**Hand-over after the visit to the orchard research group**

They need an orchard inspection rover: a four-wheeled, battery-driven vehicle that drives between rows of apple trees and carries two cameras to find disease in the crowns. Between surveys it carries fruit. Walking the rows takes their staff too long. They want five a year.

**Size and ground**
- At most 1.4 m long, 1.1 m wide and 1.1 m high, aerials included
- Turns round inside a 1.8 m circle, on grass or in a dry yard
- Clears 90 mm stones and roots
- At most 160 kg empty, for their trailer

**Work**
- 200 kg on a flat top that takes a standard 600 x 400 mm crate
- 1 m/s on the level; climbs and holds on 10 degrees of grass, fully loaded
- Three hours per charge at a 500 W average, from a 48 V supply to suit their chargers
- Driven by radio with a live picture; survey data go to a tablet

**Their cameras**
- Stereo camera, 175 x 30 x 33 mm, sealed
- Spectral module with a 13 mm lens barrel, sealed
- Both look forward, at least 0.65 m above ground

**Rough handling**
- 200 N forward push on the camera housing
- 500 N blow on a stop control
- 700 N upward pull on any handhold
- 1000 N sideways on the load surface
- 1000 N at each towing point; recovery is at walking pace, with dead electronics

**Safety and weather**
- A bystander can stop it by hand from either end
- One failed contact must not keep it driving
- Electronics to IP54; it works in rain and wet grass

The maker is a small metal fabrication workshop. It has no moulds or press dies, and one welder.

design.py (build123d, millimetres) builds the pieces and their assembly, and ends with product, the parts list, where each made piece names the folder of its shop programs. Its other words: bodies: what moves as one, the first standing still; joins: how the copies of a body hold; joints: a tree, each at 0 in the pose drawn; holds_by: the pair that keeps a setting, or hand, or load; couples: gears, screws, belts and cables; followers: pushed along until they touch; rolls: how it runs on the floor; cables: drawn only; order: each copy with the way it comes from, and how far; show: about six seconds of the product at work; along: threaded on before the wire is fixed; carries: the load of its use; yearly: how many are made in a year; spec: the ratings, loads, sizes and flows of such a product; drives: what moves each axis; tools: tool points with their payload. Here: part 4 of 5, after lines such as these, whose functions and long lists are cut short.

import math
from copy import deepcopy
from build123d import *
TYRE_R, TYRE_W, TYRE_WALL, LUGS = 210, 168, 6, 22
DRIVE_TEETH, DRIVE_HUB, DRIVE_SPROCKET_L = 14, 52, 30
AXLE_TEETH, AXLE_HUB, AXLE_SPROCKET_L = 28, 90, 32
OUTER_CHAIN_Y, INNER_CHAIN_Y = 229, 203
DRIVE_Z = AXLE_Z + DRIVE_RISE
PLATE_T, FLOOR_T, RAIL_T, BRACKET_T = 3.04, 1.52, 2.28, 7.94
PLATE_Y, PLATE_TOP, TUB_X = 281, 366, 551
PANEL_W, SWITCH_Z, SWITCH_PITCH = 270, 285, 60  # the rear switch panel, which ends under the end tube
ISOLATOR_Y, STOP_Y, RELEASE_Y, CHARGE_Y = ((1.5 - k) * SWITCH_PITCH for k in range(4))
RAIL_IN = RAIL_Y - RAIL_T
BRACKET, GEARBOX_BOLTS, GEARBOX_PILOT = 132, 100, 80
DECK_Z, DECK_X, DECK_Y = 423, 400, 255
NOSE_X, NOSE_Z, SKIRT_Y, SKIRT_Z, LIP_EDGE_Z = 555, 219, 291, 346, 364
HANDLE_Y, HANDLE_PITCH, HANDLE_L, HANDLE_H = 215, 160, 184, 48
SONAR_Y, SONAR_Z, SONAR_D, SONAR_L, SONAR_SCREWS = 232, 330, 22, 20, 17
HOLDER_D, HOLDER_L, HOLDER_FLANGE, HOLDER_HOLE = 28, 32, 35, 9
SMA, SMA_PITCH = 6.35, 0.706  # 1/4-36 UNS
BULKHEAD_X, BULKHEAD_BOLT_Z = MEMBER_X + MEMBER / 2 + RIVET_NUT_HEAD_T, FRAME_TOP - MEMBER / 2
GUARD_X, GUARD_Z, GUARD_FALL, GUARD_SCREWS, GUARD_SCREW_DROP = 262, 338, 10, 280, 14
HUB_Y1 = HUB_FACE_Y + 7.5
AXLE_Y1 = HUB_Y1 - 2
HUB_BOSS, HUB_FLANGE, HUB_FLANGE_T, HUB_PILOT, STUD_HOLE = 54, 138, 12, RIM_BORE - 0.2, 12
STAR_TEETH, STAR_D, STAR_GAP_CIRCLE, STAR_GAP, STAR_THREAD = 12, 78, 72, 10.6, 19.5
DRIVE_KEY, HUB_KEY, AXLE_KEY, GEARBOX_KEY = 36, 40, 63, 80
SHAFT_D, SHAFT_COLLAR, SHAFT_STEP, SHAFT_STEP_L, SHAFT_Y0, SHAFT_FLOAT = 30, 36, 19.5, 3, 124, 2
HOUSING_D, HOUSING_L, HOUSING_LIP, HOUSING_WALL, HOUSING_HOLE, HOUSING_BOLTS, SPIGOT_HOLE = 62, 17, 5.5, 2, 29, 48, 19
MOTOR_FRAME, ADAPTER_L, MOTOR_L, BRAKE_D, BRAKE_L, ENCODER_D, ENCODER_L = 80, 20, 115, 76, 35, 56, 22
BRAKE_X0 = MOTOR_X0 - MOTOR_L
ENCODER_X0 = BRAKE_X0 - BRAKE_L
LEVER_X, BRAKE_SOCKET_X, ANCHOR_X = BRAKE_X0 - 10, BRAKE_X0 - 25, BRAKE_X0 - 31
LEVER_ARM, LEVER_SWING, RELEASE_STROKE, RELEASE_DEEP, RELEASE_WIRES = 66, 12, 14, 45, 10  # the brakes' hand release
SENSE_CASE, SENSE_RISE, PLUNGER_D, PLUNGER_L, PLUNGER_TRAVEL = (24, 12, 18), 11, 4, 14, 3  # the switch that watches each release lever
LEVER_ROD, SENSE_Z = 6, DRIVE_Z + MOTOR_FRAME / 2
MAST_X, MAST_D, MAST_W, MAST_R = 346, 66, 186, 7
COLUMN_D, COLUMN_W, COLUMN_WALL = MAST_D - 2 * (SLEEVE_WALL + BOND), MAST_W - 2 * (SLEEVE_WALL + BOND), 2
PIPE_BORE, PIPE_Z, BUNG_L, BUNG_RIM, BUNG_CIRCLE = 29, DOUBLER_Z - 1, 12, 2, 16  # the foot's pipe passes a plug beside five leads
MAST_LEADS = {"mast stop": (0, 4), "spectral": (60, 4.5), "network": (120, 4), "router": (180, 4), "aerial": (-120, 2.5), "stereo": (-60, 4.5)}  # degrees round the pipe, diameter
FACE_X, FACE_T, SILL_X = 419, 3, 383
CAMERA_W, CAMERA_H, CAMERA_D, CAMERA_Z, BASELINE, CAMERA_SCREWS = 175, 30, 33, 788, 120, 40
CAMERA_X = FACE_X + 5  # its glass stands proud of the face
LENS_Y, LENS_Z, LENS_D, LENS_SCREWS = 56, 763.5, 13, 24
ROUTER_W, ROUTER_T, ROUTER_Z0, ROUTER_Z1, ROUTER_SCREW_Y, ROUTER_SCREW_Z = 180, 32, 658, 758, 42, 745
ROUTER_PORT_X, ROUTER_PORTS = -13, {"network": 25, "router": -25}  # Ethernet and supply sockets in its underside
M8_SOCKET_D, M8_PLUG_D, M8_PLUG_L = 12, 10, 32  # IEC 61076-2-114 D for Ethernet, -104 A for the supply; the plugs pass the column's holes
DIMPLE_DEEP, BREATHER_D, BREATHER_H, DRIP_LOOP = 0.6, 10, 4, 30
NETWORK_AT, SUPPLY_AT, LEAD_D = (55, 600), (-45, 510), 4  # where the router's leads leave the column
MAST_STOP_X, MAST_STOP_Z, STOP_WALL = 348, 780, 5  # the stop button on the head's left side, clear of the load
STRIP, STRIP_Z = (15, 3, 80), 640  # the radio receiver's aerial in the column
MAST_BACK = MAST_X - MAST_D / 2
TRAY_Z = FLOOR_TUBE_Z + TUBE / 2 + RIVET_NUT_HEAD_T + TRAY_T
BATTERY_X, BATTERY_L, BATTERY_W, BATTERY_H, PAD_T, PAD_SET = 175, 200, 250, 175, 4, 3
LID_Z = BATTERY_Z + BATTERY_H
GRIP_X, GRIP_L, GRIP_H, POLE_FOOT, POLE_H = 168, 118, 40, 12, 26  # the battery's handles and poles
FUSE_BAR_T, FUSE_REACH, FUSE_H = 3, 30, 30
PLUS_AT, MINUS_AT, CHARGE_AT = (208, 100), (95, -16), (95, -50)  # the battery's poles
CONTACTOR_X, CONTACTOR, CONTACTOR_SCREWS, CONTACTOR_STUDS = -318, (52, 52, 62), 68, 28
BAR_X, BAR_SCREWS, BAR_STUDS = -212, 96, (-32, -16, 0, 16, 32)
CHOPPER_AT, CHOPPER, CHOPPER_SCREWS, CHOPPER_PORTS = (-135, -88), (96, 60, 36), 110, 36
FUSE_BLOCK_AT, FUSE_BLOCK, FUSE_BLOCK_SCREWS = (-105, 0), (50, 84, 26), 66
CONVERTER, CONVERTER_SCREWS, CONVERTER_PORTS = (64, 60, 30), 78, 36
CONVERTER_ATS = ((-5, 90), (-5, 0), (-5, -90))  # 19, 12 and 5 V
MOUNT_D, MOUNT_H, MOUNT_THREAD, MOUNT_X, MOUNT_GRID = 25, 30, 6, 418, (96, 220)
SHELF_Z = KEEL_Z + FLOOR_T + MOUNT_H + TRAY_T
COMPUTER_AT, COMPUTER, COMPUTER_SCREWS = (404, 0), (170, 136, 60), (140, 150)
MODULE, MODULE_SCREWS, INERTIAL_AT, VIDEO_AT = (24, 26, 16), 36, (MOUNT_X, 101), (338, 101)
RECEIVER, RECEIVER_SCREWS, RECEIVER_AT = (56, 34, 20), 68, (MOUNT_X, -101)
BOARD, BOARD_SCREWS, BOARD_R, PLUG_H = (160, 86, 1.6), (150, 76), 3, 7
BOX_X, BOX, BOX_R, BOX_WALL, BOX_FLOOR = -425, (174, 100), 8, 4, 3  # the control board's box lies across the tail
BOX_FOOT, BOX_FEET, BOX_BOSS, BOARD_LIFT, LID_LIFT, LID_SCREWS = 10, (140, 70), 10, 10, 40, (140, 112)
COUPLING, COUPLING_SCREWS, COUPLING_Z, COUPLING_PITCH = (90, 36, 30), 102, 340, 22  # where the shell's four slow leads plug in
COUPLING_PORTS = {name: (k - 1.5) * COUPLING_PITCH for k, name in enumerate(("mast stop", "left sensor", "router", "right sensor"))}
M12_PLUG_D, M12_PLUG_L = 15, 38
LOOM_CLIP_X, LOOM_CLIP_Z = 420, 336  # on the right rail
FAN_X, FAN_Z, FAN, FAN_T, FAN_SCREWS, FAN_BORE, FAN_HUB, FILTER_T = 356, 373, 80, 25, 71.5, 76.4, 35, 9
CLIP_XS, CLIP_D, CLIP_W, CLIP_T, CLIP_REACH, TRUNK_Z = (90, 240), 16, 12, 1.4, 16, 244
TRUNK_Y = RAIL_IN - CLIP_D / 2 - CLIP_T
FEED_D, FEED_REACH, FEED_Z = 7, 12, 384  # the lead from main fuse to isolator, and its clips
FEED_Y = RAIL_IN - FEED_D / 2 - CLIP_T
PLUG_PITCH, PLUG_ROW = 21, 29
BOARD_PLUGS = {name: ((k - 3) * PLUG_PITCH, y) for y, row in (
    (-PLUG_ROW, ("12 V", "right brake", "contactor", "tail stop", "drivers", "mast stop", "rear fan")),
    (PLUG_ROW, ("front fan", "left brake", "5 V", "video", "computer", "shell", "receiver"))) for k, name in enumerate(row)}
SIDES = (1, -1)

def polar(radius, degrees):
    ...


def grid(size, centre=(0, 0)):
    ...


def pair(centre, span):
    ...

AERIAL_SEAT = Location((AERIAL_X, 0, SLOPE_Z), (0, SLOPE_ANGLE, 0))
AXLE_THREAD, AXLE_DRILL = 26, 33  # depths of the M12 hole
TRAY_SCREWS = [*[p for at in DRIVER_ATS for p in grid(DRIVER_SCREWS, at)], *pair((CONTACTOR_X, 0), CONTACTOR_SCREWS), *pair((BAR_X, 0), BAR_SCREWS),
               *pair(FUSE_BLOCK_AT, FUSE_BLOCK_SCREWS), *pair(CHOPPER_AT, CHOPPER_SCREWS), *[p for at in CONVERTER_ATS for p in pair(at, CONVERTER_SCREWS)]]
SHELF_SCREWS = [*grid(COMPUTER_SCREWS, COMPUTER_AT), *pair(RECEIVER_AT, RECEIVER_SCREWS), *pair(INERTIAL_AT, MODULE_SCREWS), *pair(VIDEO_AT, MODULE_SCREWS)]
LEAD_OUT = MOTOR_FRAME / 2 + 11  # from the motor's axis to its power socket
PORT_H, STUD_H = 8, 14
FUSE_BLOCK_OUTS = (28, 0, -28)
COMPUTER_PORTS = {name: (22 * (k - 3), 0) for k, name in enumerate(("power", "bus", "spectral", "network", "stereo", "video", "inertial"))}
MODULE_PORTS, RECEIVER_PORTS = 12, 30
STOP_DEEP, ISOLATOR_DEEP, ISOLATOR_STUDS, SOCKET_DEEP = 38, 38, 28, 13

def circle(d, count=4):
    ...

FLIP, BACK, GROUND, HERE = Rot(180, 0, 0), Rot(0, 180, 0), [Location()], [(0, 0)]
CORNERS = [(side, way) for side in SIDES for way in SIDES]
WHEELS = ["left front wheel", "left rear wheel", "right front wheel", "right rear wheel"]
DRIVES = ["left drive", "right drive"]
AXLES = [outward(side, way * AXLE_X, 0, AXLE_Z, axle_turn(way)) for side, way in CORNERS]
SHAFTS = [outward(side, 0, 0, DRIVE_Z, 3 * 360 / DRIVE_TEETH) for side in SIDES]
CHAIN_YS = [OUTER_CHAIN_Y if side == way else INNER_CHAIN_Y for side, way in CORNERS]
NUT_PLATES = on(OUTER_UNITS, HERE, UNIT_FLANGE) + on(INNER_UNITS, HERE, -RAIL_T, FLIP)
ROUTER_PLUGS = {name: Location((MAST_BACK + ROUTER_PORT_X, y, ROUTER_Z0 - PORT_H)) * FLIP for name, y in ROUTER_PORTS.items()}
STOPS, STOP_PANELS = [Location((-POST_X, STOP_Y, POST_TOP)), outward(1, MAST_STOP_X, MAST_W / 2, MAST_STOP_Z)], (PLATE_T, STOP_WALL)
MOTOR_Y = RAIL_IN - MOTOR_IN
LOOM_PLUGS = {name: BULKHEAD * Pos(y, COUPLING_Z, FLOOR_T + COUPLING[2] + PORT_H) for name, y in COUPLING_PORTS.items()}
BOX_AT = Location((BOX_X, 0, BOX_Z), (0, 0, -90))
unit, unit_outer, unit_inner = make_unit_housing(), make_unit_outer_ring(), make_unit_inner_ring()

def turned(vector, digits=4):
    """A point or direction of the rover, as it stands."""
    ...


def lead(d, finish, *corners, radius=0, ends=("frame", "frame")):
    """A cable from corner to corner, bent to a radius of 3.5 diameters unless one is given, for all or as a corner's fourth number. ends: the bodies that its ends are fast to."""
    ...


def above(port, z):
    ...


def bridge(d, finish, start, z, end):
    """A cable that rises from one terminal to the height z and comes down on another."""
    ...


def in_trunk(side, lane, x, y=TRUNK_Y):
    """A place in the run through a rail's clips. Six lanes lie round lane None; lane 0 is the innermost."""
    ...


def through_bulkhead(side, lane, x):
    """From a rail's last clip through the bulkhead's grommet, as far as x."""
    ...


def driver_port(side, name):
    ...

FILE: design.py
def converter_port(k, way):
    return (CONVERTER_ATS[k][0] + way * CONVERTER_PORTS / 2, CONVERTER_ATS[k][1], TRAY_Z + CONVERTER[2] + PORT_H)


def computer_port(name):
    return (COMPUTER_AT[0] + COMPUTER_PORTS[name][0], COMPUTER_AT[1] + COMPUTER_PORTS[name][1], SHELF_Z + COMPUTER[2] + 4)


def module_port(at, x, y):
    return (at[0] + x * MODULE_PORTS / 2, at[1] + y * MODULE_PORTS / 2, SHELF_Z + MODULE[2] + 4)


def receiver_port(way):
    return (RECEIVER_AT[0] + way * RECEIVER_PORTS / 2, RECEIVER_AT[1], SHELF_Z + RECEIVER[2] + 4)


def plug(name):
    return tuple((BOX_AT * Pos(*BOARD_PLUGS[name], BOARD_LIFT + BOARD[2] + PLUG_H)).position)


def down_to(port, z):
    return [above(port, z), port]


def from_plug(name, z, side, lane):
    """Up through the box's lid to the height z, across to one side, and into that rail's trunk."""
    return [plug(name), above(plug(name), z), (BOX_X + PLUG_ROW, side * 100, z), in_trunk(side, lane, -325)]


def to_socket(k, z):
    """Up into the loom's socket from the height z; its leads lie side by side."""
    return down_to((BULKHEAD_X + FLOOR_T + COUPLING[2] / 2, 12 * k, COUPLING_Z - COUPLING[1] / 2), z)


# The loom is nine separate leads in a spiral wrap, which coils in the front bay from the mast's pipe to one clip on the right rail. The wrap isn't drawn
LOOM = [Vector(p) for p in ((MAST_X, 0, PIPE_Z), (MAST_X, 0, 378), (MAST_X, -120, 378), (485, -120, 362), (485, 112, 350), (362, 112, 290), (362, -TRUNK_Y, LOOM_CLIP_Z), (LOOM_CLIP_X, -TRUNK_Y, LOOM_CLIP_Z))]
LOOM_BEND, MAST_LANES, NOSE_LANES = 26, 4.7, 6.7  # radii: of its bends, and of the rings in which the mast's and the nose's leads lie
LEAVES = {name: LOOM_CLIP_X + 18 + 8 * k for k, name in enumerate(("video", "spectral", "mast stop", "network", "left sensor", "stereo", "router", "aerial", "right sensor"))}  # where each turns off, the innermost first


def lane(turn, radius):
    """The corners of one lead in the loom, from the first bend under the pipe to the clip. turn: where it lies round the pipe."""
    ways, off, corners = [(b - a).normalized() for a, b in zip(LOOM, LOOM[1:])], polar(radius, turn), []
    for corner, before, after in zip(LOOM[1:], ways, ways[1:]):
        along, spread = off.dot(after) / (1 + before.dot(after)), 1 if corners else BUNG_CIRCLE / 2 / MAST_LANES
        corners.append((*(corner + (off - before * along) * spread), LOOM_BEND))
        off -= (before + after) * along
    return corners, LOOM[-1] + off


def to_port(name, last, port):
    """On from the loom's clip, and down to its own port or, if it has none, across to its M12 plug."""
    if port:
        return [(LEAVES[name], last.Y, last.Z), *down_to(port, 265)]
    tail = (LOOM_PLUGS[name] * Pos(0, 0, M12_PLUG_L)).position
    return [(LEAVES[name], last.Y, last.Z), (LEAVES[name], tail.Y, tail.Z), tail]


def mast_lead(name, finish, in_mast, z, port=None):
    """From a unit on the mast, by in_mast, to the height z over its hole in the bung, and down through the loom."""
    turn, d = MAST_LEADS[name]
    at, (corners, last) = polar(BUNG_CIRCLE / 2, turn), lane(turn, MAST_LANES)
    return lead(d, finish, *in_mast, (MAST_X + at.X, at.Y, z), *corners, *to_port(name, last, port))


def nose_lead(name, turn, in_nose, share, port=None):
    """From a unit in the nose, by in_nose, into the loom at that share of its first run."""
    (first, *corners), last = lane(turn, NOSE_LANES)
    return lead(2.5, BLACK, *in_nose, Vector(first[:3]) * (1 - share) + Vector(corners[0][:3]) * share, *corners, *to_port(name, last, port))


def from_router(name, z):
    """From the tail of its plug under the router, down to the height z."""
    tail = tuple((ROUTER_PLUGS[name] * Pos(0, 0, M8_PLUG_L)).position)
    return [tail, above(tail, z)]


def from_sonar(side, y):
    """Out of its holder, over the end tube, and across to y."""
    return [(NOSE_X + HOLDER_L - SONAR_L + 1, side * SONAR_Y, SONAR_Z), (NOSE_LEAD_X, side * SONAR_Y, SONAR_Z), (NOSE_LEAD_X, side * SONAR_Y, OVER_TUBE_Z),
            (515, side * SONAR_Y, OVER_TUBE_Z), (515, y, OVER_TUBE_Z), (410, y, 395)]


def release_run(side, start, end):
    y, z = RELEASE_Y + side * RELEASE_WIRES / 2, DRIVE_Z + LEVER_ARM
    return [(start, y, SWITCH_Z), (-470, y, SWITCH_Z), (-350, side * MOTOR_Y, z), (end, side * MOTOR_Y, z)]


RED, BLACK, GREY, YELLOW = "red rubber", "black rubber", "grey rubber", "yellow rubber"
LEVERS, RELEASE_SWITCHES = ["left brake lever", "right brake lever"], ["left release switch", "right release switch"]
LUG_Z, FUSE_LUG = LID_Z + POLE_H - 6, (PLUS_AT[0] - 4, PLUS_AT[1] + FUSE_REACH, LID_Z + POLE_FOOT + FUSE_H - 8)
NOSE_LEAD_X, OVER_TUBE_Z, STRIP_Y = TUB_X - 4, PLATE_TOP + 3.5, COLUMN_WALL + (STRIP[1] - COLUMN_W) / 2
ISOLATOR_X, CONTACTOR_TOP = FLOOR_T + ISOLATOR_DEEP + STUD_H - TUB_X, TRAY_Z + CONTACTOR[2]
ISOLATOR_IN, ISOLATOR_OUT = ((ISOLATOR_X, ISOLATOR_Y + way * ISOLATOR_STUDS / 2, SWITCH_Z) for way in SIDES)
CONTACTOR_IN, CONTACTOR_OUT = (CONTACTOR_X - way * CONTACTOR_STUDS / 2 for way in SIDES)
COIL = (CONTACTOR_X, -18, CONTACTOR_TOP + PORT_H)
BAR = [(BAR_X + x, 0, TRAY_Z + 16 + STUD_H) for x in BAR_STUDS]
BLOCK_PLUS, BLOCK_MINUS = ((FUSE_BLOCK_AT[0] - 17, side * 20, TRAY_Z + FUSE_BLOCK[2] + STUD_H) for side in SIDES)
CHOPPER_MINUS, CHOPPER_PLUS = ((*at, TRAY_Z + CHOPPER[2] + PORT_H) for at in pair(CHOPPER_AT, CHOPPER_PORTS))
ROUTER_LEAD_X, DRIP_Z = MAST_BACK + ROUTER_PORT_X, NETWORK_AT[1] - DRIP_LOOP
TAIL_STOP, MAST_STOP = (tuple((place * Pos(0, 0, -STOP_DEEP)).position) for place in STOPS)

# 48 V, 60 A: battery, main fuse on its pole, isolator, contactor, both motor drivers (each draws 24 A at most), minus bar; 10 and 6 mm2.
# The braking chopper lies across the drivers' link, behind the contactor, and feeds itself from it: at 56 V it burns up to 14 A, whatever is switched off; 6 mm2.
# 48 V, 6 A: isolator, fuse block (by 6 mm2, which the main fuse guards), three converters.  19 V, 6 A: computer, which feeds both cameras and the inertial unit by USB.
# 12 V, 6 A: control board, and from it the contactor's coil (0.5 A), both brakes (1 A each), both fans, video transmitter and, by a fuse of its own, the router.
# 5 V, 3 A: through the board to both range sensors and the radio receiver, which gives the board the operator's sticks.
# Each motor takes its three phases (23 A rated, 46 A peak; 4 mm2) from its driver, which reads its encoder and Hall sensors; computer, board and drivers share a CAN bus.
# Each of two stop channels runs through both stop buttons, one relay of the receiver and the switch of one release lever (two cores of that brake's lead), to a relay on the board.
# The contacts of both relays lie in series, and feed the contactor's coil, both brakes and the drivers' enable: either channel alone cuts the drives and sets the brakes.
# A pulled release opens both, so the rover can't be driven without its brakes. The board won't start again unless it has seen both relays fall.
# The charger reaches the battery's own fused port, which is dead until it finds a charger. The receiver's aerial lies in the plastic mast.
# No lead of the shell is spliced. Both USB 3 leads, Ethernet and both 50 ohm coaxes run unbroken to their own ports on computer, receiver and video transmitter;
# mast stop, router supply and range sensors end in M12 plugs on the bulkhead. The loom's 0.9 m let the shell be set down clear of the front bay and unplugged.
# Every plug passes the mast's pipe, so a lead is changed by itself, and the mast comes off with its four screws.
# At the router, Ethernet and supply end in sealed M8 plugs of different coding. Each of the two leads hangs in a drip loop below its grommet.
# A supply or signal pair is drawn as one cable, and only the M12 and M8 plugs are drawn
CABLES = [
    lead(FEED_D, RED, FUSE_LUG, (185, *FUSE_LUG[1:]), (140, FEED_Y, FEED_Z), (-340, FEED_Y, FEED_Z), (-450, *ISOLATOR_IN[1:]), ISOLATOR_IN),
    lead(7, RED, ISOLATOR_OUT, (-380, *ISOLATOR_OUT[1:]), (CONTACTOR_IN, 0, SWITCH_Z), (CONTACTOR_IN, 0, CONTACTOR_TOP + STUD_H)),
    lead(7, BLACK, (MINUS_AT[0] - 5, MINUS_AT[1], LUG_Z), *down_to(BAR[2], LUG_Z)),
    *[lead(5.5, RED, (CONTACTOR_OUT, 4 * side, CONTACTOR_TOP + 10), *down_to(driver_port(side, "plus"), 245)) for side in SIDES],
    bridge(5.5, BLACK, BAR[0], 262, driver_port(-1, "minus")),
    bridge(5.5, BLACK, BAR[1], 268, driver_port(1, "minus")),
    lead(6, BLACK, (CHARGE_AT[0] - 5, CHARGE_AT[1], LUG_Z + 2), (-150, -100, LUG_Z + 2), (-420, -100, LUG_Z + 2), (-490, CHARGE_Y, SWITCH_Z), (FLOOR_T + SOCKET_DEEP - TUB_X, CHARGE_Y, SWITCH_Z)),
    lead(5.5, RED, (CONTACTOR_IN, 4, CONTACTOR_TOP + 4), (CONTACTOR_IN, 31, CONTACTOR_TOP + 4), *down_to(BLOCK_PLUS, CONTACTOR_TOP + 4)),
    bridge(5.5, BLACK, BAR[4], 232, BLOCK_MINUS),
    lead(5.5, RED, (CONTACTOR_OUT + 4, 0, CONTACTOR_TOP + 4), (CONTACTOR_OUT + 16, 0, CONTACTOR_TOP + 4), *down_to(CHOPPER_PLUS, CONTACTOR_TOP + 4)),
    bridge(5.5, BLACK, BAR[3], 242, CHOPPER_MINUS),
    *[bridge(4.5, GREY, (FUSE_BLOCK_AT[0] + 17, y, TRAY_Z + FUSE_BLOCK[2] + PORT_H), 228, converter_port(k, -1)) for k, y in enumerate(FUSE_BLOCK_OUTS)],
    *[lead(10, "orange rubber", (BRAKE_X0 + 2, side * (MOTOR_Y + LEAD_OUT), DRIVE_Z), (-235, side * (MOTOR_Y + LEAD_OUT), DRIVE_Z), *down_to(driver_port(side, "phases"), 288)) for side in SIDES],
    *[lead(5, GREY, (ENCODER_X0 - ENCODER_L - 8, side * MOTOR_Y, DRIVE_Z), (-255, side * MOTOR_Y, DRIVE_Z), *down_to(driver_port(side, "sensors"), DRIVE_Z)) for side in SIDES],
    *[lead(LEAD_D, BLACK, (BRAKE_SOCKET_X, side * (MOTOR_Y - BRAKE_D / 2 - 3), DRIVE_Z), (BRAKE_SOCKET_X, side * 12, DRIVE_Z), *down_to(plug(name), z))
      for side, name, z in ((1, "left brake", 300), (-1, "right brake", 305))],
    *[lead(3, YELLOW, *[(x, side * (MOTOR_Y - y), z) for x, y, z in ((BRAKE_X0 + 12, SENSE_CASE[1] / 2, SENSE_Z + 9), (BRAKE_X0 + 12, 46, SENSE_Z + 9), (BRAKE_SOCKET_X, 39.5, SENSE_Z - 7), (BRAKE_SOCKET_X, 39.5, DRIVE_Z + 5))])
      for side in SIDES],
    *[lead(5, BLACK, *release_run(side, RELEASE_DEEP - TUB_X, ANCHOR_X - 1.5), radius=60) for side in SIDES],
    *[lead(1.5, "steel", *release_run(side, RELEASE_DEEP - 5 - TUB_X, LEVER_X - 3), radius=60, ends=("brake release", name)) for side, name in zip(SIDES, LEVERS)],
    lead(4.5, GREY, converter_port(0, 1), above(converter_port(0, 1), TRUNK_Z), in_trunk(1, 0, 45), *through_bulkhead(1, 0, 338), *down_to(computer_port("power"), TRUNK_Z)),
    lead(LEAD_D, GREY, *from_plug("12 V", 198, 1, -1), in_trunk(1, -1, -20), *down_to(converter_port(1, 1), 240)),
    lead(LEAD_D, GREY, *from_plug("5 V", 230, -1, 1), in_trunk(-1, 1, -20), *down_to(converter_port(2, 1), 250)),
    bridge(LEAD_D, BLACK, COIL, 262, plug("contactor")),
    lead(LEAD_D, YELLOW, TAIL_STOP, above(TAIL_STOP, SWITCH_Z), (-480, STOP_Y, SWITCH_Z), *down_to(plug("tail stop"), 245)),
    bridge(LEAD_D, GREY, driver_port(-1, "bus in"), 276, plug("drivers")),
    bridge(LEAD_D, GREY, driver_port(-1, "bus out"), 253, driver_port(1, "bus in")),
    bridge(LEAD_D, BLACK, (-FAN_X, 8 - RAIL_IN, FAN_Z - FAN / 2), 290, plug("rear fan")),
    lead(LEAD_D, BLACK, *from_plug("front fan", 190, 1, 3), *through_bulkhead(1, 3, 335), *down_to((FAN_X, RAIL_IN - 18, FAN_Z - FAN / 2), 290)),
    lead(LEAD_D, BLACK, *from_plug("receiver", 190, -1, -2), *through_bulkhead(-1, -2, 350), *down_to(receiver_port(-1), 230)),
    lead(LEAD_D, GREY, *from_plug("computer", 210, -1, None), *through_bulkhead(-1, None, 345), *down_to(computer_port("bus"), TRUNK_Z)),
    lead(LEAD_D, BLACK, *from_plug("video", 220, -1, 0), *through_bulkhead(-1, 0, 339), *down_to(module_port(VIDEO_AT, -1, -1), 236)),
    lead(LEAD_D, BLACK, *from_plug("shell", 198, -1, -1), *through_bulkhead(-1, -1, 326), *to_socket(-3, 290)),
    lead(LEAD_D, YELLOW, *from_plug("mast stop", 240, -1, 2), *through_bulkhead(-1, 2, 334), *to_socket(-2, 270)),
    bridge(3, BLACK, module_port(INERTIAL_AT, -1, -1), 228, computer_port("inertial")),
    bridge(3, BLACK, module_port(VIDEO_AT, -1, 1), 235, computer_port("video")),
    mast_lead("stereo", BLACK, [(CAMERA_X - CAMERA_D - 6, -30, CAMERA_Z), (MAST_X + 6, -30, CAMERA_Z), (MAST_X + 6, -30, 590)], 540, computer_port("stereo")),
    mast_lead("spectral", BLACK, [(SILL_X - 22, LENS_Y, LENS_Z), (MAST_X - 8, LENS_Y, LENS_Z), (MAST_X - 8, LENS_Y, 700), (MAST_X + 4, 35, 650), (MAST_X + 4, 35, 590)], 540, computer_port("spectral")),
    mast_lead("network", "white rubber", [*from_router("network", DRIP_Z), (ROUTER_LEAD_X, NETWORK_AT[0], DRIP_Z), (ROUTER_LEAD_X, *NETWORK_AT), (MAST_X - 4, *NETWORK_AT), (MAST_X - 4, NETWORK_AT[0], 550)],
              500, computer_port("network")),
    mast_lead("mast stop", YELLOW, [MAST_STOP, (MAST_STOP_X, 10, MAST_STOP_Z), (MAST_STOP_X, 10, 650)], 550),
    mast_lead("router", BLACK, [*from_router("router", 590), (280, 40, DECK_Z + 8), (250, 0, DECK_Z + 3), (290, -45, DECK_Z + 3), (290, *SUPPLY_AT), (MAST_X - 8, *SUPPLY_AT)],
              SUPPLY_AT[1] - 20),
    mast_lead("aerial", BLACK, [(MAST_X, STRIP_Y, STRIP_Z), (MAST_X, STRIP_Y, STRIP_Z - 40)], 530, receiver_port(1)),
    nose_lead("video", 30, [(AERIAL_SEAT * Pos(0, 0, -depth)).position for depth in (10, 35)], 0.3, module_port(VIDEO_AT, 1, 0)),
    nose_lead("left sensor", -30, from_sonar(1, -55), 0.45),
    nose_lead("right sensor", -90, from_sonar(-1, -75), 0.6)]


# ================================================================ The product
def made(folder, material, finish, **more):
    return {"folder": folder, "material": material, "finish": finish, **more}


def unit(name, material, finish, grams, *threads, **more):
    return {"bought": name, "material": material, "finish": finish, "grams": grams, **({"threads": list(threads)} if threads else {}), **more}


def standard(name, **more):
    return {"bought": name, **more}


def thread(d, start, end, male=False, pitch=None):
    return {"male": male, "d": d, "pitch": pitch or {3: 0.5, 4: 0.7, 5: 0.8, 6: 1, 8: 1.25, 10: 1.5, 12: 1.75}[d], "from": list(start), "to": list(end)}


def tapped(d, points, start, end):
    return [thread(d, (*p, start), (*p, end)) for p in points]


def copies(name, *numbers):
    return [f"{name}-{n}" for n in numbers]


def run(name, first, last):
    return copies(name, *range(first, last + 1))


def batch(name, k, count=1, after=0):
    """Set k, counted from 0, of count copies each."""
    return run(name, after + k * count + 1, after + (k + 1) * count)


def put(what, way=None, travel=0, path=(), **more):
    moves = {"from": turned(way), "travel": travel} if way else {"path": [turned(move) for move in path]} if path else {}
    return {"put": [what] if isinstance(what, str) else what, **moves, **more}


def group(name, steps, *way, **more):
    return [{"group": name, "steps": steps}, put("@" + name, *way, **more)]


def then_up(side, inward):
    """The way out of the tub: toward the middle, then up."""
    return [[0, -side * inward, 0], [0, 0, 300]]


def joined(firsts, seconds, how):
    """Each of seconds, in equal shares, with one of firsts."""
    return [[second, firsts[k * len(firsts) // len(seconds)], how] for k, second in enumerate(seconds)]


STEEL, ALU, BENT_ALU, NYLON = "mild steel S235", "aluminium 6061-T6", "aluminium 5052-H32", "PA12"
PLATE_GREY, TUB_GREY, WHITE = "#6b7178 paint", "#2e3134 paint", "#f1f1ee paint"
GEARMOTOR = ("brushless gear motor 48 V 500 W, wound for 0.07 N m/A, right-angle planetary 60:1, 80 N m at 50 rpm, 160 N m peak, 92 rpm at most, hollow shaft 30, "
             "with spring brake 2 N m 12 V 11 W, hand release with its monitoring switch, and encoder, IP65")
FLANGE_UNIT, WHEEL = "flanged bearing unit UCF206 with triple-lip seals, shaft 30, bolts 83 apart", "wheel 8 x 5.5, 4 x 110, with tubeless tyre 16 x 6.50-8"
STOP_NAME, ISOLATOR_NAME = "emergency stop button 22 mm, latching, 2 NC contacts 3 A, potted with its lead, IP67", "battery isolator switch 60 V 100 A with key, 22 mm neck"
FAN_NAME, ROUTER_NAME = "fan 80 x 80 x 25, 12 V 2 W, IP55", "outdoor wireless router 12 V 12 W, sealed, IP65, with four aerials on sealed pivots, two M8 sockets and a membrane breather"
CHARGE_NAME, AERIAL_NAME = "charge socket GX20, 4 pins of 10 A", "mushroom aerial 5.8 GHz on an SMA bulkhead socket with O-ring"
BEARING_NAME, RELEASE_NAME = "sealed ball bearing 6202-2RS C4, 15 x 35 x 11", "twist-lock control cable with T-handle, M22 bush and two wires, travel 15"
SPROCKET_NAME = "sprocket 10B-1, 28 teeth, with taper clamping bush 2012 and its two screws, bore 30 with keyway"
BLACK_STEEL = {"finish": "blackened steel"}

PIECES = {
    "Floor": made("floor", STEEL, TUB_GREY),
    "Side plate": made("side_plate", STEEL, PLATE_GREY),
    "Inner rail": made("inner_rail", STEEL, TUB_GREY),
    "Motor bracket": made("motor_bracket", STEEL, TUB_GREY, threads=tapped(8, grid((GEARBOX_BOLTS, GEARBOX_BOLTS)), 0, BRACKET_T)),
    "Floor tube": made("floor_tube", STEEL, TUB_GREY),
    "End tube": made("end_tube", STEEL, TUB_GREY),
    "Bulkhead": made("bulkhead", STEEL, TUB_GREY),
    "Tow lug": made("tow_lug", STEEL, TUB_GREY),
    "Stop post": made("stop_post", STEEL, TUB_GREY),
    "Stop plate": made("stop_plate", STEEL, TUB_GREY),
    "Cross member": made("cross_member", STEEL, TUB_GREY),
    "Front member": made("front_member", STEEL, TUB_GREY),
    "Deck tube": made("deck_tube", STEEL, TUB_GREY),
    "Deck strip": made("deck_strip", "foam", "black rubber"),
    "Side gasket": made("side_gasket", "foam", "black rubber"),
    "Liner": made("liner", BENT_ALU, "#1530a8 paint"),
    "Chain guard": made("chain_guard", BENT_ALU, "aluminium"),
    "Seal plate": made("seal_plate", STEEL, "zinc steel"),
    "Nut plate": made("nut_plate", STEEL, "zinc steel"),
    "Axle": made("axle", "steel C45", "blackened steel", threads=tapped(12, HERE, AXLE_Y1, AXLE_Y1 - AXLE_THREAD)),
    "Hub": made("hub", "aluminium 7075-T6", "#4b5058 paint", threads=tapped(6, circle(STAR_GAP_CIRCLE), HUB_Y1, HUB_Y1 - STAR_THREAD)),
    "Star plate": made("star_plate", STEEL, "#4b5058 paint"),
    "End washer": made("end_washer", "steel C45", "#4b5058 paint"),
    "Drive shaft": made("drive_shaft", "steel C45", "blackened steel"),
    "Bearing housing": made("bearing_housing", ALU, PLATE_GREY, threads=tapped(6, circle(HOUSING_BOLTS), HOUSING_L, 0)),
    "Equipment tray": made("equipment_tray", BENT_ALU, "aluminium"),
    "Computer tray": made("computer_tray", BENT_ALU, "aluminium"),
    "Battery strap": made("battery_strap", STEEL, "zinc steel"),
    "Battery chock": made("battery_chock", STEEL, "zinc steel"),
    "Battery pad": made("battery_pad", "foam", "black rubber"),
    "Control board": made("control_board", "FR4", "green plastic"),
    "Board box": made("board_box", NYLON, "grey paint"),
    "Box gasket": made("box_gasket", "foam", "black rubber"),
    "Box lid": made("box_lid", BENT_ALU, "aluminium"),
    "Shell": made("shell", BENT_ALU, WHITE),
    "Hip seam": made("hip_seam", BENT_ALU, WHITE),
    "Side doubler": made("side_doubler", BENT_ALU, "aluminium"),
    "Sensor holder": made("sensor_holder", NYLON, WHITE),
    "Mast doubler": made("mast_doubler", BENT_ALU, "aluminium"),
    "Mast gasket": made("mast_gasket", "foam", "black rubber"),
    "Mast foot": made("mast_foot", NYLON, WHITE),
    "Mast column": made("mast_column", "PVC", "#ececf4 plastic"),
    "Mast head": made("mast_head", NYLON, WHITE),
    "Camera plate": made("camera_plate", NYLON, WHITE),
    "Face gasket": made("face_gasket", "foam", "black rubber"),
    "Face cover": made("face_cover", BENT_ALU, WHITE),

    "Tyre": unit(WHEEL, "rubber", "black rubber", 3300),
    "Rim": unit(WHEEL, "steel", "#141416 paint", 1700),
    "Wheel stud": unit("wheel stud M10 x 1.25 x 38, knurl 12.3 for a hole of 12", "steel", "zinc steel", 33, thread(10, (0, 0, 38), (0, 0, HUB_FLANGE_T), True, 1.25)),
    "Flange bearing": unit(FLANGE_UNIT, "cast iron", "#2f5d50 paint", 790),
    "Flange bearing outer ring": unit(FLANGE_UNIT, "steel", "steel", 170),
    "Flange bearing inner ring": unit(FLANGE_UNIT, "steel", "steel", 140),
    "Drive bearing outer ring": unit(BEARING_NAME, "steel", "steel", 29),
    "Drive bearing inner ring": unit(BEARING_NAME, "steel", "steel", 16),
    "Circlip": unit("shaft circlip DIN 471 15 x 1, groove 14.3 x 1.1", "spring steel", "blackened steel", 0.72, flexible=True),
    "Axle seal": unit("V-ring seal VA-35 for shafts of 33 to 36, nbr", "rubber NBR", "black rubber", 3),
    "Axle sprocket": unit(SPROCKET_NAME, "steel C45", "blackened steel", 1280),
    "Taper bush": unit(SPROCKET_NAME, "cast iron", "blackened steel", 670),
    "Drive sprocket": unit("sprocket 10B-1, 14 teeth, hardened, bore 30 with keyway", "steel C45", "blackened steel", 420, thread(6, (-DRIVE_HUB / 2, 0, DRIVE_SPROCKET_L / 2), (-SHAFT_D / 2, 0, DRIVE_SPROCKET_L / 2))),
    "Chain": unit("roller chain 10B-1, 76 pitches, with connecting link", "steel", "blackened steel", 1150),
    **{name: unit(f"parallel key DIN 6885 A 8 x 7 x {length}", "steel C45", "steel", grams)
       for name, length, grams in (("Drive key", DRIVE_KEY, 15), ("Hub key", HUB_KEY, 17), ("Axle key", AXLE_KEY, 27), ("Gearbox key", GEARBOX_KEY, 34))},
    "Gearbox": unit(GEARMOTOR, "aluminium", "#9aa0a6 paint", 3300),
    "Gearbox output": unit(GEARMOTOR, "steel", "steel", 410),
    "Motor": unit(GEARMOTOR, "aluminium", "black paint", 2300),
    "Motor brake": unit(GEARMOTOR, "steel", "zinc steel", 750),
    "Brake lever": unit(GEARMOTOR, "steel", "zinc steel", 30),
    "Brake anchor": unit(GEARMOTOR, "steel", "zinc steel", 12),
    "Release switch": unit(GEARMOTOR, "PA6", "black plastic", 8),
    "Release plunger": unit(GEARMOTOR, "acetal", "red plastic", 0.2),
    "Motor encoder": unit(GEARMOTOR, "ABS", "black plastic", 100),
    "Release bush": unit(RELEASE_NAME, "aluminium", "aluminium", 35, thread(22, (0, 0, 0), (0, 0, -13), True, 1)),
    "Release handle": unit(RELEASE_NAME, "PA6", "orange plastic", 25),
    "Release nut": unit("panel nut M22 x 1", "brass", "zinc steel", 10, thread(22, (0, 0, 0), (0, 0, 5), pitch=1)),
    "Battery": unit("lithium-ion battery 48 V 40 Ah, 80 A, with two carrying handles, protection board, thermistors and a switched charge port fused at 15 A, case IP65", "ABS", "#23303f plastic", 14000,
                    thread(10, (PLUS_AT[0] - BATTERY_X, PLUS_AT[1], BATTERY_H + POLE_H), (PLUS_AT[0] - BATTERY_X, PLUS_AT[1], BATTERY_H + POLE_FOOT), True)),
    "Main fuse": unit("terminal fuse 58 V 60 A on its holder for an M10 battery pole", "PA6", "black plastic", 70),
    "Isolator": unit(ISOLATOR_NAME, "PA6", "black plastic", 130, thread(22, (0, 0, 0), (0, 0, 16), True, 1)),
    "Isolator key": unit(ISOLATOR_NAME, "PA6", "red plastic", 10),
    "Isolator nut": unit("panel nut M22 x 1", "brass", "zinc steel", 10, thread(22, (0, 0, 0), (0, 0, 5), pitch=1)),
    "Stop button": unit(STOP_NAME, "PA6", "yellow plastic", 20, thread(22, (0, 0, 0), (0, 0, -13), True, 1)),
    "Stop button head": unit(STOP_NAME, "PA6", "red plastic", 15),
    "Stop button contacts": unit(STOP_NAME, "PA6", "black plastic", 30),
    "Stop button nut": unit(STOP_NAME, "brass", "zinc steel", 8, thread(22, (0, 0, 0), (0, 0, 5), pitch=1)),
    "Charge socket": unit(CHARGE_NAME, "zinc", "chrome", 22, thread(20, (0, 0, 0), (0, 0, SOCKET_DEEP), True, 1)),
    "Charge socket nut": unit("panel nut M20 x 1", "brass", "chrome", 3, thread(20, (0, 0, 0), (0, 0, 2), pitch=1)),
    "Charge cap": unit("screw cap for GX20 with sealing disc", "zinc", "chrome", 10, thread(20, (0, 0, 0), (0, 0, -8), pitch=1)),
    "Contactor": unit("sealed contactor 60 V 100 A with precharge resistor, coil 12 V 6 W", "PA6", "black plastic", 380),
    "Minus bar": unit("bus bar 100 A with five M6 studs", "PA6", "black plastic", 95),
    "Braking chopper": unit("braking chopper for a 48 V link, self-powered, clamps at 56 V, 14 A, with its 4 ohm resistor, potted, IP65", "aluminium", "black paint", 300),
    "Fuse block": unit("fuse block 58 V with three 5 A blade fuses and a minus bus", "PA6", "black plastic", 110),
    "Motor driver": unit("brushless motor driver 48 V (60 V at most), 30 A rated, 60 A peak, with supply current limit, encoder input, enable input and CAN, potted, IP65", "aluminium", "#1d2a44 paint", 550),
    "Converter 19 V": unit("DC converter 48 V to 19 V, 6 A, potted, IP67", "aluminium", "aluminium", 190),
    "Converter 12 V": unit("DC converter 48 V to 12 V, 8 A, potted, IP67", "aluminium", "aluminium", 190),
    "Converter 5 V": unit("DC converter 48 V to 5 V, 5 A, potted, IP67", "aluminium", "aluminium", 190),
    "Computer": unit("fanless computer with graphics accelerator and CAN, 19 V 25 W, IP66", "aluminium", "#3a3d40 paint", 1800),

    "Radio receiver": unit("radio control receiver 868 MHz, 5 V 1 W, with serial output and two stop relays 5 A, IP65", "ABS", "yellow plastic", 50),
    "Receiver aerial": unit("self-adhesive strip aerial 868 MHz", "ABS", "black plastic", 4),
    "Loom socket": unit("M12 distributor with four coded ports of 4 A, IP67", "PA6", "grey plastic", 110, *[thread(12, (x, 0, COUPLING[2] + PORT_H), (x, 0, COUPLING[2]), pitch=1) for x in COUPLING_PORTS.values()]),
    "Loom plug": unit("M12 plug, coded, 4 A, IP67", "PA6", "black plastic", 14, thread(12, (0, 0, 0), (0, 0, 1 - PORT_H), True, 1)),
    "Loom bung": unit("slit cable entry bung for a bore of 29 and six leads of 2.5 to 4.5, IP54", "rubber EPDM", "black rubber", 10),
    "Inertial unit": unit("inertial measuring unit, USB, 5 V 0.5 W, sealed", "aluminium", "orange paint", 20),
    "Video transmitter": unit("video transmitter 5.8 GHz, 12 V 3 W, potted", "aluminium", "black paint", 20),
    "Fan frame": unit(FAN_NAME, "PBT-GF30", "black plastic", 44),
    "Fan rotor": unit(FAN_NAME, "PBT-GF30", "black plastic", 30),
    "Fan filter": unit("fan filter 80 x 80 with mat", "ABS", "black plastic", 25),
    "Rubber mount": unit("rubber buffer 25 x 30, M6 female 6 deep at both ends", "rubber NR", "black rubber", 30, *tapped(6, HERE, 0, MOUNT_THREAD), *tapped(6, HERE, MOUNT_H, MOUNT_H - MOUNT_THREAD)),
    "Cable clip": unit("P-clip 16, nylon, for M5", "PA6", "black plastic", 2),
    "Feed clip": unit("P-clip 7, nylon, for M5", "PA6", "black plastic", 1),
    "Grommet": unit("push-in sealing grommet for a lead of 3 to 5, hole 12, panel 2", "rubber EPDM", "black rubber", 0.8),
    "Loom grommet": unit("push-in grommet, bore 24, hole 30, panel 1.5", "rubber EPDM", "black rubber", 3),
    "Post grommet": unit("push-in sealing grommet for a lead of 3 to 5, hole 12, panel 1.5", "rubber EPDM", "black rubber", 0.8),
    "Tube plug": unit("tube end plug or cap, plug for tube 20 x 20 x 1-2", "polyethylene", "black plastic", 1.8),
    "Handle": unit("bridge handle 160, M6", "PA6-GF30", "black plastic", 90, *tapped(6, pair((0, 0), HANDLE_PITCH), 0, 14)),
    "Range sensor": unit("ultrasonic range sensor 22, sealed, 5 V 0.1 W", "ABS", "black plastic", 12),
    "Stereo camera": unit("stereo camera, baseline 120, USB 3, 5 V 2 W, IP66", "aluminium", "black plastic", 160,
                          *[thread(3, (side * CAMERA_SCREWS / 2, -CAMERA_H / 2, -CAMERA_D / 2), (side * CAMERA_SCREWS / 2, 6 - CAMERA_H / 2, -CAMERA_D / 2)) for side in SIDES]),
    "Spectral camera": unit("spectral imaging module with sealed M12 lens, USB 3, 5 V 2 W, IP67", "aluminium", "black paint", 35),
    "Router": unit(ROUTER_NAME, "PC", "white plastic", 300, *[thread(8, (ROUTER_PORT_X, y, ROUTER_Z0 - PORT_H), (ROUTER_PORT_X, y, ROUTER_Z0), pitch=1) for y in ROUTER_PORTS.values()]),
    "Router antenna": unit(ROUTER_NAME, "PC", "white plastic", 15),
    "Router plug": unit("M8 plug, coded, 3 A, IP67", "PA6", "black plastic", 7, thread(8, (0, 0, 0), (0, 0, 1 - PORT_H), True, 1)),
    "Aerial socket": unit(AERIAL_NAME, "brass", "brass", 4, thread(SMA, (0, 0, 0), (0, 0, -10), True, SMA_PITCH)),
    "Mushroom aerial": unit(AERIAL_NAME, "ABS", "white plastic", 12),
    "Aerial nut": unit("panel nut for an SMA socket", "brass", "brass", 0.5, thread(SMA, (0, 0, 0), (0, 0, 2), pitch=SMA_PITCH)),
    "Weld nut": unit("weld nut DIN 929 M10", "steel", "zinc steel", 11, *tapped(10, HERE, 0, 8)),
    "Rivet nut": unit("blind rivet nut M8, flat head, sheet 0.5-3, steel", "steel", "zinc steel", 7, *tapped(8, HERE, -8.5, -16.5)),
    **{name: unit(f"hex flange bolt M{d} x {length}, class 8.8, zinc plated, DIN 6921", "steel", "zinc steel", grams, thread(d, (0, 0, -runout), (0, 0, -length), True))
       for name, d, length, runout, grams in (("Tray bolt", 8, 20, 2.5, 17), ("Bulkhead bolt", 8, 20, 2.5, 17), ("Tail bolt", 8, 20, 2.5, 17), ("Bearing bolt", 10, 30, 3, 32.6))},
    "Deck washer": unit("large or penny washer ISO7093 M8, 24 x 2, zinc steel", "steel", "zinc steel", 6.2),
    **{name: standard(size) for name, size in {
        "Clinch nut M4": "CLINCH M4", "Clinch nut M5": "CLINCH M5", "Clinch nut M6": "CLINCH M6", "Insert M3": "INSERT M3x5", "Insert M4": "INSERT M4x10", "Insert M6": "INSERT M6x10",
        "Frame washer": "ISO7089 M6", "Frame screw": "ISO4762 M6x12", "Liner nut": "ISO10511 M4", "Guard screw": "ISO7380 M5x8", "Set screw": "ISO4026 M6x10",
        "Wheel washer": "ISO7089 M10", "Wheel nut": "ISO4032 M10x1.25", "Gearbox screw": "ISO4762 M8x20", "Mount washer": "ISO7089 M6", "Fan nut": "ISO10511 M4", "Unit screw": "ISO4762 M4x8",
        "Strap screw": "ISO4762 M5x8", "Chock screw": "ISO4762 M5x8", "Pole nut": "ISO4032 M10", "Mount screw": "ISO7380 M6x8", "Board screw": "ISO7380 M3x6", "Box screw": "ISO7380 M4x10", "Fan screw": "ISO4762 M4x45",
        "Clip screw": "ISO7380 M5x8", "Deck bolt": "ISO4017 M8x25", "Handle screw": "ISO4762 M6x16", "Holder screw": "ISO7380 M3x8",
        "Mast screw": "ISO4762 M6x16", "Face screw": "ISO7380 M4x10", "Camera screw": "ISO4762 M3x8", "Router screw": "ISO4762 M4x12"}.items()},
    "Liner screw": standard("ISO7380 M4x10", finish=PLATE_GREY),
    "Housing bolt": standard("ISO4017 M6x16", finish=PLATE_GREY),
    "Star screw": standard("ISO4762 M6x12", **BLACK_STEEL),
    "Axle screw": standard("ISO4762 M12x30", **BLACK_STEEL)}

BODIES = {"frame": ["Floor-1"]}
for k, name in enumerate(WHEELS):
    BODIES[name] = [*[copy for piece in ("Axle", "Axle seal", "Axle sprocket", "Taper bush", "Axle key", "Hub key", "Hub", "Star plate", "End washer", "Axle screw", "Rim", "Tyre") for copy in batch(piece, k)],
                    *[copy for piece in ("Wheel stud", "Star screw", "Wheel washer", "Wheel nut") for copy in batch(piece, k, 4)], *copies("Flange bearing inner ring", k + 1, k + 5)]
for k, name in enumerate(DRIVES):
    BODIES[name] = [*[copy for piece in ("Drive shaft", "Gearbox key", "Drive key", "Drive bearing inner ring", "Circlip", "Gearbox output") for copy in batch(piece, k)], *batch("Drive sprocket", k, 2), *batch("Set screw", k, 2)]
    BODIES[LEVERS[k]], BODIES[RELEASE_SWITCHES[k]] = batch("Brake lever", k), batch("Release plunger", k)
STOP_BUTTONS = ["tail stop button", "mast stop button"]
BODIES.update({"isolator key": ["Isolator key-1"], "brake release": ["Release handle-1"], **{name: batch("Stop button head", k) for k, name in enumerate(STOP_BUTTONS)}})

TUB_WALLS, MEMBERS = [*run("Side plate", 1, 2), *run("Inner rail", 1, 2)], [*run("Cross member", 1, 2), "Front member-1"]
FEED_NUTS, LOOM_NUTS, BOX_INSERTS = run("Clinch nut M5", 25, 26), ["Clinch nut M5-27"], run("Insert M3", 7, 12) + run("Insert M4", 5, 14)
TRAY_UNITS = ["Motor driver-1", "Motor driver-2", "Contactor-1", "Minus bar-1", "Braking chopper-1", "Fuse block-1", "Converter 19 V-1", "Converter 12 V-1", "Converter 5 V-1"]
SHELF_UNITS = ["Computer-1", "Radio receiver-1", "Inertial unit-1", "Video transmitter-1"]
ON_TRAY, ON_SHELF = (1, len(TRAY_SCREWS)), (len(TRAY_SCREWS) + 1, len(TRAY_SCREWS) + len(SHELF_SCREWS))
ON_BULKHEAD, IN_LID = (ON_SHELF[1] + 1, ON_SHELF[1] + 2), (3, 2 + len(BOARD_PLUGS))
JOINS = [
    # MIG welds, made in a jig: stitched along the floor, unbroken up its undercut ends
    *[[wall, other, "weld"] for wall in TUB_WALLS for other in ("Floor-1", *run("Floor tube", 1, 2))],
    *joined(["Floor-1"], run("Floor tube", 1, 2) + run("Tow lug", 1, 2), "weld"), *[[wall, tube, "weld"] for wall in TUB_WALLS for tube in run("End tube", 1, 2)], ["End tube-2", "Floor-1", "weld"], ["Stop post-1", "Floor-1", "weld"], ["Stop plate-1", "Stop post-1", "weld"],
    *joined(["Bulkhead-1"], ["Floor-1", *run("Inner rail", 1, 2)], "weld"), *joined(run("Inner rail", 1, 2), run("Motor bracket", 1, 2), "weld"), *joined(run("Nut plate", 1, 8), run("Weld nut", 1, 32), "weld"),
    *[[member, tube, "weld"] for member in MEMBERS for tube in run("Deck tube", 1, 2)], *joined(["Shell-1"], run("Hip seam", 1, 4), "weld"),
    # A rivet nut's bulge, a clinch nut's undercut and a plug's ribs aren't drawn
    *joined(run("Deck tube", 1, 2), run("Rivet nut", 1, 6), "crimp"), *joined([*run("Floor tube", 1, 2), "Front member-1", "End tube-2"], run("Rivet nut", 7, 14), "crimp"),
    *joined((run("Floor tube", 1, 2) + run("End tube", 1, 2)) * 2, run("Tube plug", 1, 8), "press"),
    *joined(MEMBERS, run("Deck strip", 1, 3), "glue"), *joined(copies("Deck tube", 1, 2, 1, 2), run("Side gasket", 1, 4), "glue"),
    *joined(run("Side plate", 1, 2), run("Liner", 1, 2), "glue"), ["Battery pad-1", "Equipment tray-1", "glue"], ["Box gasket-1", "Board box-1", "glue"],
    *joined(run("Inner rail", 1, 2), run("Clinch nut M6", 1, 6), "press"), *joined(run("Chain guard", 1, 4), run("Clinch nut M5", 1, 8), "press"),
    *joined(run("Inner rail", 1, 2), run("Clinch nut M5", 9, 16), "press"), *joined(["Equipment tray-1"], run("Clinch nut M5", 17, 24) + run("Clinch nut M4", *ON_TRAY), "press"),
    *joined(["Computer tray-1"], run("Clinch nut M4", *ON_SHELF), "press"), *joined(["Inner rail-1"], FEED_NUTS, "press"), *joined(["Inner rail-2"], LOOM_NUTS, "press"),
    *joined(["Bulkhead-1"], run("Clinch nut M4", *ON_BULKHEAD), "press"),
    *joined(run("Axle", 1, 4), run("Axle seal", 1, 4), "press"), *joined(run("Hub", 1, 4), run("Wheel stud", 1, 16), "press"),
    *joined(run("Axle", 1, 4), run("Taper bush", 1, 4), "clamp"),
    *joined(run("Bearing housing", 1, 2), run("Drive bearing outer ring", 1, 2), "press"), *joined(run("Drive shaft", 1, 2), run("Drive bearing inner ring", 1, 2), "press"),
    # The inserts are knurled, and melted in
    *joined(run("Sensor holder", 1, 2), run("Insert M3", 1, 4), "press"), *joined(["Camera plate-1"], run("Insert M3", 5, 6) + run("Insert M4", 1, 2), "press"),
    *joined(["Mast head-1"], run("Insert M4", 3, 4), "press"), *joined(["Mast foot-1"], run("Insert M6", 1, 4), "press"), *joined(["Board box-1"], BOX_INSERTS, "press"),
    *joined(run("Sensor holder", 1, 2), run("Range sensor", 1, 2), "glue"), *joined(["Mast column-1"], ["Mast foot-1", "Mast head-1", "Receiver aerial-1"], "glue"),
    *joined(["Shell-1"], ["Mast doubler-1", *run("Side doubler", 1, 2)], "glue"), ["Loom bung-1", "Mast foot-1", "press"], *joined(["Face gasket-1"], ["Camera plate-1", "Face cover-1"], "glue"),
    *joined(["Mast column-1"], run("Grommet", 1, 2), "snap"), *joined(["Box lid-1"], run("Grommet", *IN_LID), "snap"), *joined(["Bulkhead-1"], run("Loom grommet", 1, 2), "snap"), ["Post grommet-1", "Floor-1", "snap"]]

UP, DOWN, AHEAD, ASTERN, LEFT = (0, 0, 1), (0, 0, -1), (1, 0, 0), (-1, 0, 0), (0, 1, 0)
# Screws without a lock nut go in with medium thread locker. The axle screws take 70 N m, the wheel nuts 50, the bearing bolts 46 and the taper bushes' screws 30.
# The frame screws take 10 N m, and the shell's bolts 20. Those in the tail go first: they draw the shell onto their rivet nuts.
# A chain is set by slackening its axle's eight bearing bolts and drawing the axle outward.
ORDER = [put("Floor-1"), put(run("Floor tube", 1, 2), UP, 30)]
for k, side in enumerate(SIDES):
    clinched = batch("Clinch nut M5", k, 4, 8) + (FEED_NUTS if side > 0 else LOOM_NUTS)
    ORDER += group(f"rail {k + 1}", [put(batch("Inner rail", k)), put(batch("Clinch nut M6", k, 3), DOWN, 10), put(clinched, (0, side, 0), 10), put(batch("Motor bracket", k), (0, side, 0), 20)], UP, 320)
ORDER += [*group("bulkhead", [put("Bulkhead-1"), put(run("Clinch nut M4", *ON_BULKHEAD), ASTERN, 10)], UP, 320),
          *[put(batch("Side plate", k), (0, side, 0), 30) for k, side in enumerate(SIDES)], put(run("End tube", 1, 2), UP, 30), put(run("Tow lug", 1, 2), DOWN, 20), put("Stop post-1", ASTERN, 20), put("Stop plate-1", UP, 10),
          put(run("Rivet nut", 7, 10), UP, 30), put(run("Rivet nut", 13, 14), ASTERN, 25), put(run("Loom grommet", 1, 2), AHEAD, 10), put("Post grommet-1", AHEAD, 10)]
for k, side in enumerate(SIDES):
    out, inward = (0, side, 0), (0, -side, 0)
    ORDER += [put(batch("Tube plug", k, 4), out, 15), put(batch("Liner", k), path=then_up(side, 8)), put(batch("Liner screw", k, 2), out, 15), put(batch("Liner nut", k, 2), inward, 15)]


def flange_unit(n):
    return [f"{name}-{n}" for name in ("Flange bearing", "Flange bearing outer ring", "Flange bearing inner ring")]


def stop_unit(n):
    return [f"{name}-{n}" for name in ("Stop button", "Stop button head", "Stop button contacts")]


def nut_plate_group(k, *way, **more):
    return group(f"nut plate {k + 1}", [put(batch("Nut plate", k)), put(batch("Weld nut", k, 4), tuple(Plane(NUT_PLATES[k]).z_dir), 10)], *way, **more)


def toward_key(shaft_place):
    return tuple(Plane(shaft_place).x_dir)


for k, (side, way) in enumerate(CORNERS):
    out, inward = (0, side, 0), (0, -side, 0)
    ORDER += [*group(f"outer bearing {k + 1}", [put(flange_unit(k + 1)), *nut_plate_group(k, inward, 30)], UP, 280), put(batch("Seal plate", k), out, 10), put(batch("Bearing bolt", k, 4), out, 35),
              *nut_plate_group(k + 4, path=then_up(side, -6)), put(batch("Axle sprocket", k), path=then_up(side, CHAIN_YS[k] - (INNER_CHAIN_Y + OUTER_CHAIN_Y) / 2)),
              *group(f"axle {k + 1}", [put(batch("Axle", k)), put(batch("Axle seal", k), out, 110)], out, 170), put(batch("Axle key", k), path=[Vector(toward_key(AXLES[k])) * 6, *then_up(side, 115)]),
              put(batch("Taper bush", k), path=then_up(side, 115)), put(flange_unit(k + 5), path=then_up(side, 50)), put(batch("Bearing bolt", k + 4, 4), path=then_up(side, 55))]
ORDER += [
    *group("equipment", [put("Equipment tray-1"), put(run("Clinch nut M5", 17, 24) + run("Clinch nut M4", *ON_TRAY), DOWN, 10), put([*TRAY_UNITS, "Battery pad-1", *run("Battery chock", 1, 2)], UP, 80),
                         put(run("Unit screw", *ON_TRAY) + run("Chock screw", 1, 4), UP, 15)], UP, 280),
    put(run("Tray bolt", 1, 4), UP, 25)]
for k, side in enumerate(SIDES):
    out, inward = (0, side, 0), (0, -side, 0)
    ORDER += [*group(f"drive shaft {k + 1}", [
        put(batch("Drive shaft", k)), put(batch("Gearbox key", k) + batch("Drive key", k), toward_key(SHAFTS[k]), 10), put(f"Drive sprocket-{2 * k + 1}", inward, 90), put(f"Drive sprocket-{2 * k + 2}", out, 60),
        put(batch("Set screw", k, 2), tuple(-Vector(toward_key(SHAFTS[k]))), 20), put(batch("Drive bearing outer ring", k) + batch("Drive bearing inner ring", k), out, 20), put(batch("Circlip", k), out, 10),
        put(batch("Bearing housing", k), out, 20)], path=then_up(side, 120)), put(batch("Housing bolt", k, 4), out, 20)]
for k, (side, way) in enumerate(CORNERS):
    ORDER += [put(batch("Chain", k), in_place="threaded")]
for k, (side, way) in enumerate(CORNERS):
    slope = polar(1, -GUARD_FALL)
    ORDER += [*group(f"guard {k + 1}", [put(batch("Chain guard", k)), put(batch("Clinch nut M5", k, 2), (0, side, 0), 10)], (way * slope.X, 0, slope.Y), 560),
              put(batch("Guard screw", k, 2), (0, -side, 0), 15)]
ORDER += [
    *[step for k, side in enumerate(SIDES) for step in (put(batch("Cable clip", k, 4), (0, -side, 0), 20), put(batch("Clip screw", k, 4), path=then_up(side, 30)))],
    put(run("Feed clip", 1, 2), UP, 40), put(run("Clip screw", 9, 10), path=then_up(1, 30)), put("Cable clip-9", LEFT, 20), put("Clip screw-11", path=then_up(-1, 30)),
    put(run("Rubber mount", 1, 4), UP, 40), put(run("Mount washer", 1, 4), DOWN, 10), put(run("Mount screw", 1, 4), DOWN, 15),
    *group("computer", [put("Computer tray-1"), put(run("Clinch nut M4", *ON_SHELF), DOWN, 10), put(SHELF_UNITS, UP, 80), put(run("Unit screw", *ON_SHELF), UP, 15)], UP, 300),
    put(run("Mount washer", 5, 8), UP, 10), put(run("Mount screw", 5, 8), UP, 15), put("Loom socket-1", AHEAD, 20), put(run("Unit screw", *ON_BULKHEAD), AHEAD, 15),
    *group("board", [put("Board box-1"), put(BOX_INSERTS[:-4], UP, 12), put(BOX_INSERTS[-4:], DOWN, 12), put("Box gasket-1", UP, 10), put("Control board-1", UP, 40), put(run("Board screw", 1, 6), UP, 10),
                     *group("lid", [put("Box lid-1"), put(run("Grommet", *IN_LID), UP, 10)], UP, 20), put(run("Box screw", 1, 6), UP, 15)], UP, 310), put(run("Box screw", 7, 10), DOWN, 15),
    put(stop_unit(1), UP, 45), put("Stop button nut-1", path=[[0, 0, -40], [100, 0, 0]]), put(["Release bush-1", "Release handle-1"], ASTERN, 50), put("Release nut-1", AHEAD, 50),
    put(["Isolator-1", "Isolator key-1"], path=[[80, 0, 0], [0, 0, 170]]), put("Isolator nut-1", ASTERN, 45), put("Charge socket-1", path=[[45, 0, 0], [0, 0, 170]]), put("Charge socket nut-1", ASTERN, 20), put("Charge cap-1", ASTERN, 15)]
for k, side in enumerate(SIDES):
    out, inward = (0, side, 0), (0, -side, 0)
    ORDER += [put(batch("Fan frame", k) + batch("Fan rotor", k), inward, 30), put(batch("Fan filter", k), out, 15), put(batch("Fan screw", k, 4), inward, 50), put(batch("Fan nut", k, 4), out, 15),
              put([f"{name}-{k + 1}" for name in ("Gearbox", "Gearbox output", "Motor", "Motor brake", "Brake lever", "Brake anchor", "Release switch", "Release plunger", "Motor encoder")], path=then_up(side, 52.5)),
              *[put(batch("Gearbox screw", 2 * k + n, 2), path=[[0, -22 * side, 0], [-12 * side * way, 0, 0], [0, 0, 200]]) for n, way in enumerate(SIDES)]]
ORDER += [
    put("Battery-1", UP, 260), put(run("Battery strap", 1, 2), UP, 260), put(run("Strap screw", 1, 4), UP, 15), put("Main fuse-1", UP, 20), put("Pole nut-1", UP, 20),
    *group("deck frame", [put("Deck tube-1"), put(MEMBERS, UP, 40), put("Deck tube-2", UP, 40), put(run("Rivet nut", 1, 6) + run("Deck strip", 1, 3) + run("Side gasket", 1, 4), UP, 25), put(run("Rivet nut", 11, 12), AHEAD, 25)], UP, 50),
    put(run("Frame washer", 1, 6), UP, 40), put(run("Frame screw", 1, 6), UP, 50), put(run("Bulkhead bolt", 1, 2), AHEAD, 25), put(run("Loom plug", 1, 4), AHEAD, 20),
    *group("shell", [
        put("Shell-1"), put(run("Hip seam", 1, 4), UP, 10), put(["Mast doubler-1", *run("Side doubler", 1, 2)], DOWN, 10), put(run("Handle", 1, 2), UP, 20), put(run("Handle screw", 1, 4), DOWN, 20),
        *[step for k in range(2) for step in group(f"sensor {k + 1}", [put(batch("Sensor holder", k)), put(batch("Insert M3", k, 2), ASTERN, 10), put(batch("Range sensor", k), AHEAD, 25)], AHEAD, 20)],
        put(run("Holder screw", 1, 4), ASTERN, 15), put(["Aerial socket-1", "Mushroom aerial-1"], tuple(Plane(AERIAL_SEAT).z_dir), 15), put("Aerial nut-1", tuple(-Plane(AERIAL_SEAT).z_dir), 15),
        put("Mast gasket-1", UP, 10),
        *group("mast", [
            put("Mast foot-1"), put(run("Insert M6", 1, 4), DOWN, 15), put("Mast column-1", UP, 70), put("Receiver aerial-1", path=then_up(-1, 5)), put(run("Grommet", 1, 2), ASTERN, 10),
            *group("head", [put("Mast head-1"), put(run("Insert M4", 3, 4), ASTERN, 12), put(stop_unit(2), LEFT, 45), put("Stop button nut-2", path=[[0, -40, 0], [100, 0, 0]])], UP, 40),
            *group("cameras", [put("Camera plate-1"), put(run("Insert M4", 1, 2), DOWN, 12), put(run("Insert M3", 5, 6), ASTERN, 10), put("Stereo camera-1", AHEAD, 45), put(run("Camera screw", 1, 2), DOWN, 25),
                               put("Spectral camera-1", ASTERN, 45), put(run("Camera screw", 3, 4), ASTERN, 15), put("Face gasket-1", AHEAD, 15), put("Face cover-1", AHEAD, 15)], AHEAD, 70),
            put(run("Face screw", 1, 2), DOWN, 15), put(["Router-1", *run("Router antenna", 1, 4)], ASTERN, 20), put(run("Router screw", 1, 2), ASTERN, 45),
            put(run("Router plug", 1, 2), DOWN, 20), put("Loom bung-1", DOWN, 20)], UP, 20),
        put(run("Mast screw", 1, 4), DOWN, 25)], path=[[-1, 0, 0], [0, 0, 220]]),
    put(run("Tail bolt", 1, 2), ASTERN, 25), put(run("Deck washer", 1, 6), UP, 10), put(run("Deck bolt", 1, 6), UP, 25)]
for k, (side, way) in enumerate(CORNERS):
    out, inward = (0, side, 0), (0, -side, 0)
    ORDER += [put(batch("Hub key", k), toward_key(AXLES[k]), 10), *group(f"hub {k + 1}", [put(batch("Hub", k)), put(batch("Wheel stud", k, 4), inward, 45)], out, 60),
              put(batch("Star plate", k), out, 10), put(batch("End washer", k), out, 10), put(batch("Axle screw", k), out, 35), put(batch("Star screw", k, 4), out, 20),
              put(batch("Rim", k) + batch("Tyre", k), out, 120), put(batch("Wheel washer", k, 4), out, 30), put(batch("Wheel nut", k, 4), out, 30)]


def drive_to(distance, seconds):
    turn = math.degrees(distance / TYRE_R) * AXLE_TEETH / DRIVE_TEETH
    return {"move": {"roll": distance, **{name: turn for name in DRIVES}}, "seconds": seconds}


PAYLOAD, RATED, PEAK = 200, 80, 160  # kg; N m at a drive shaft
product = {
    "name": "Orchard inspection rover",
    "yearly": 5,
    "pieces": PIECES,
    "bodies": BODIES,
    "joins": JOINS,
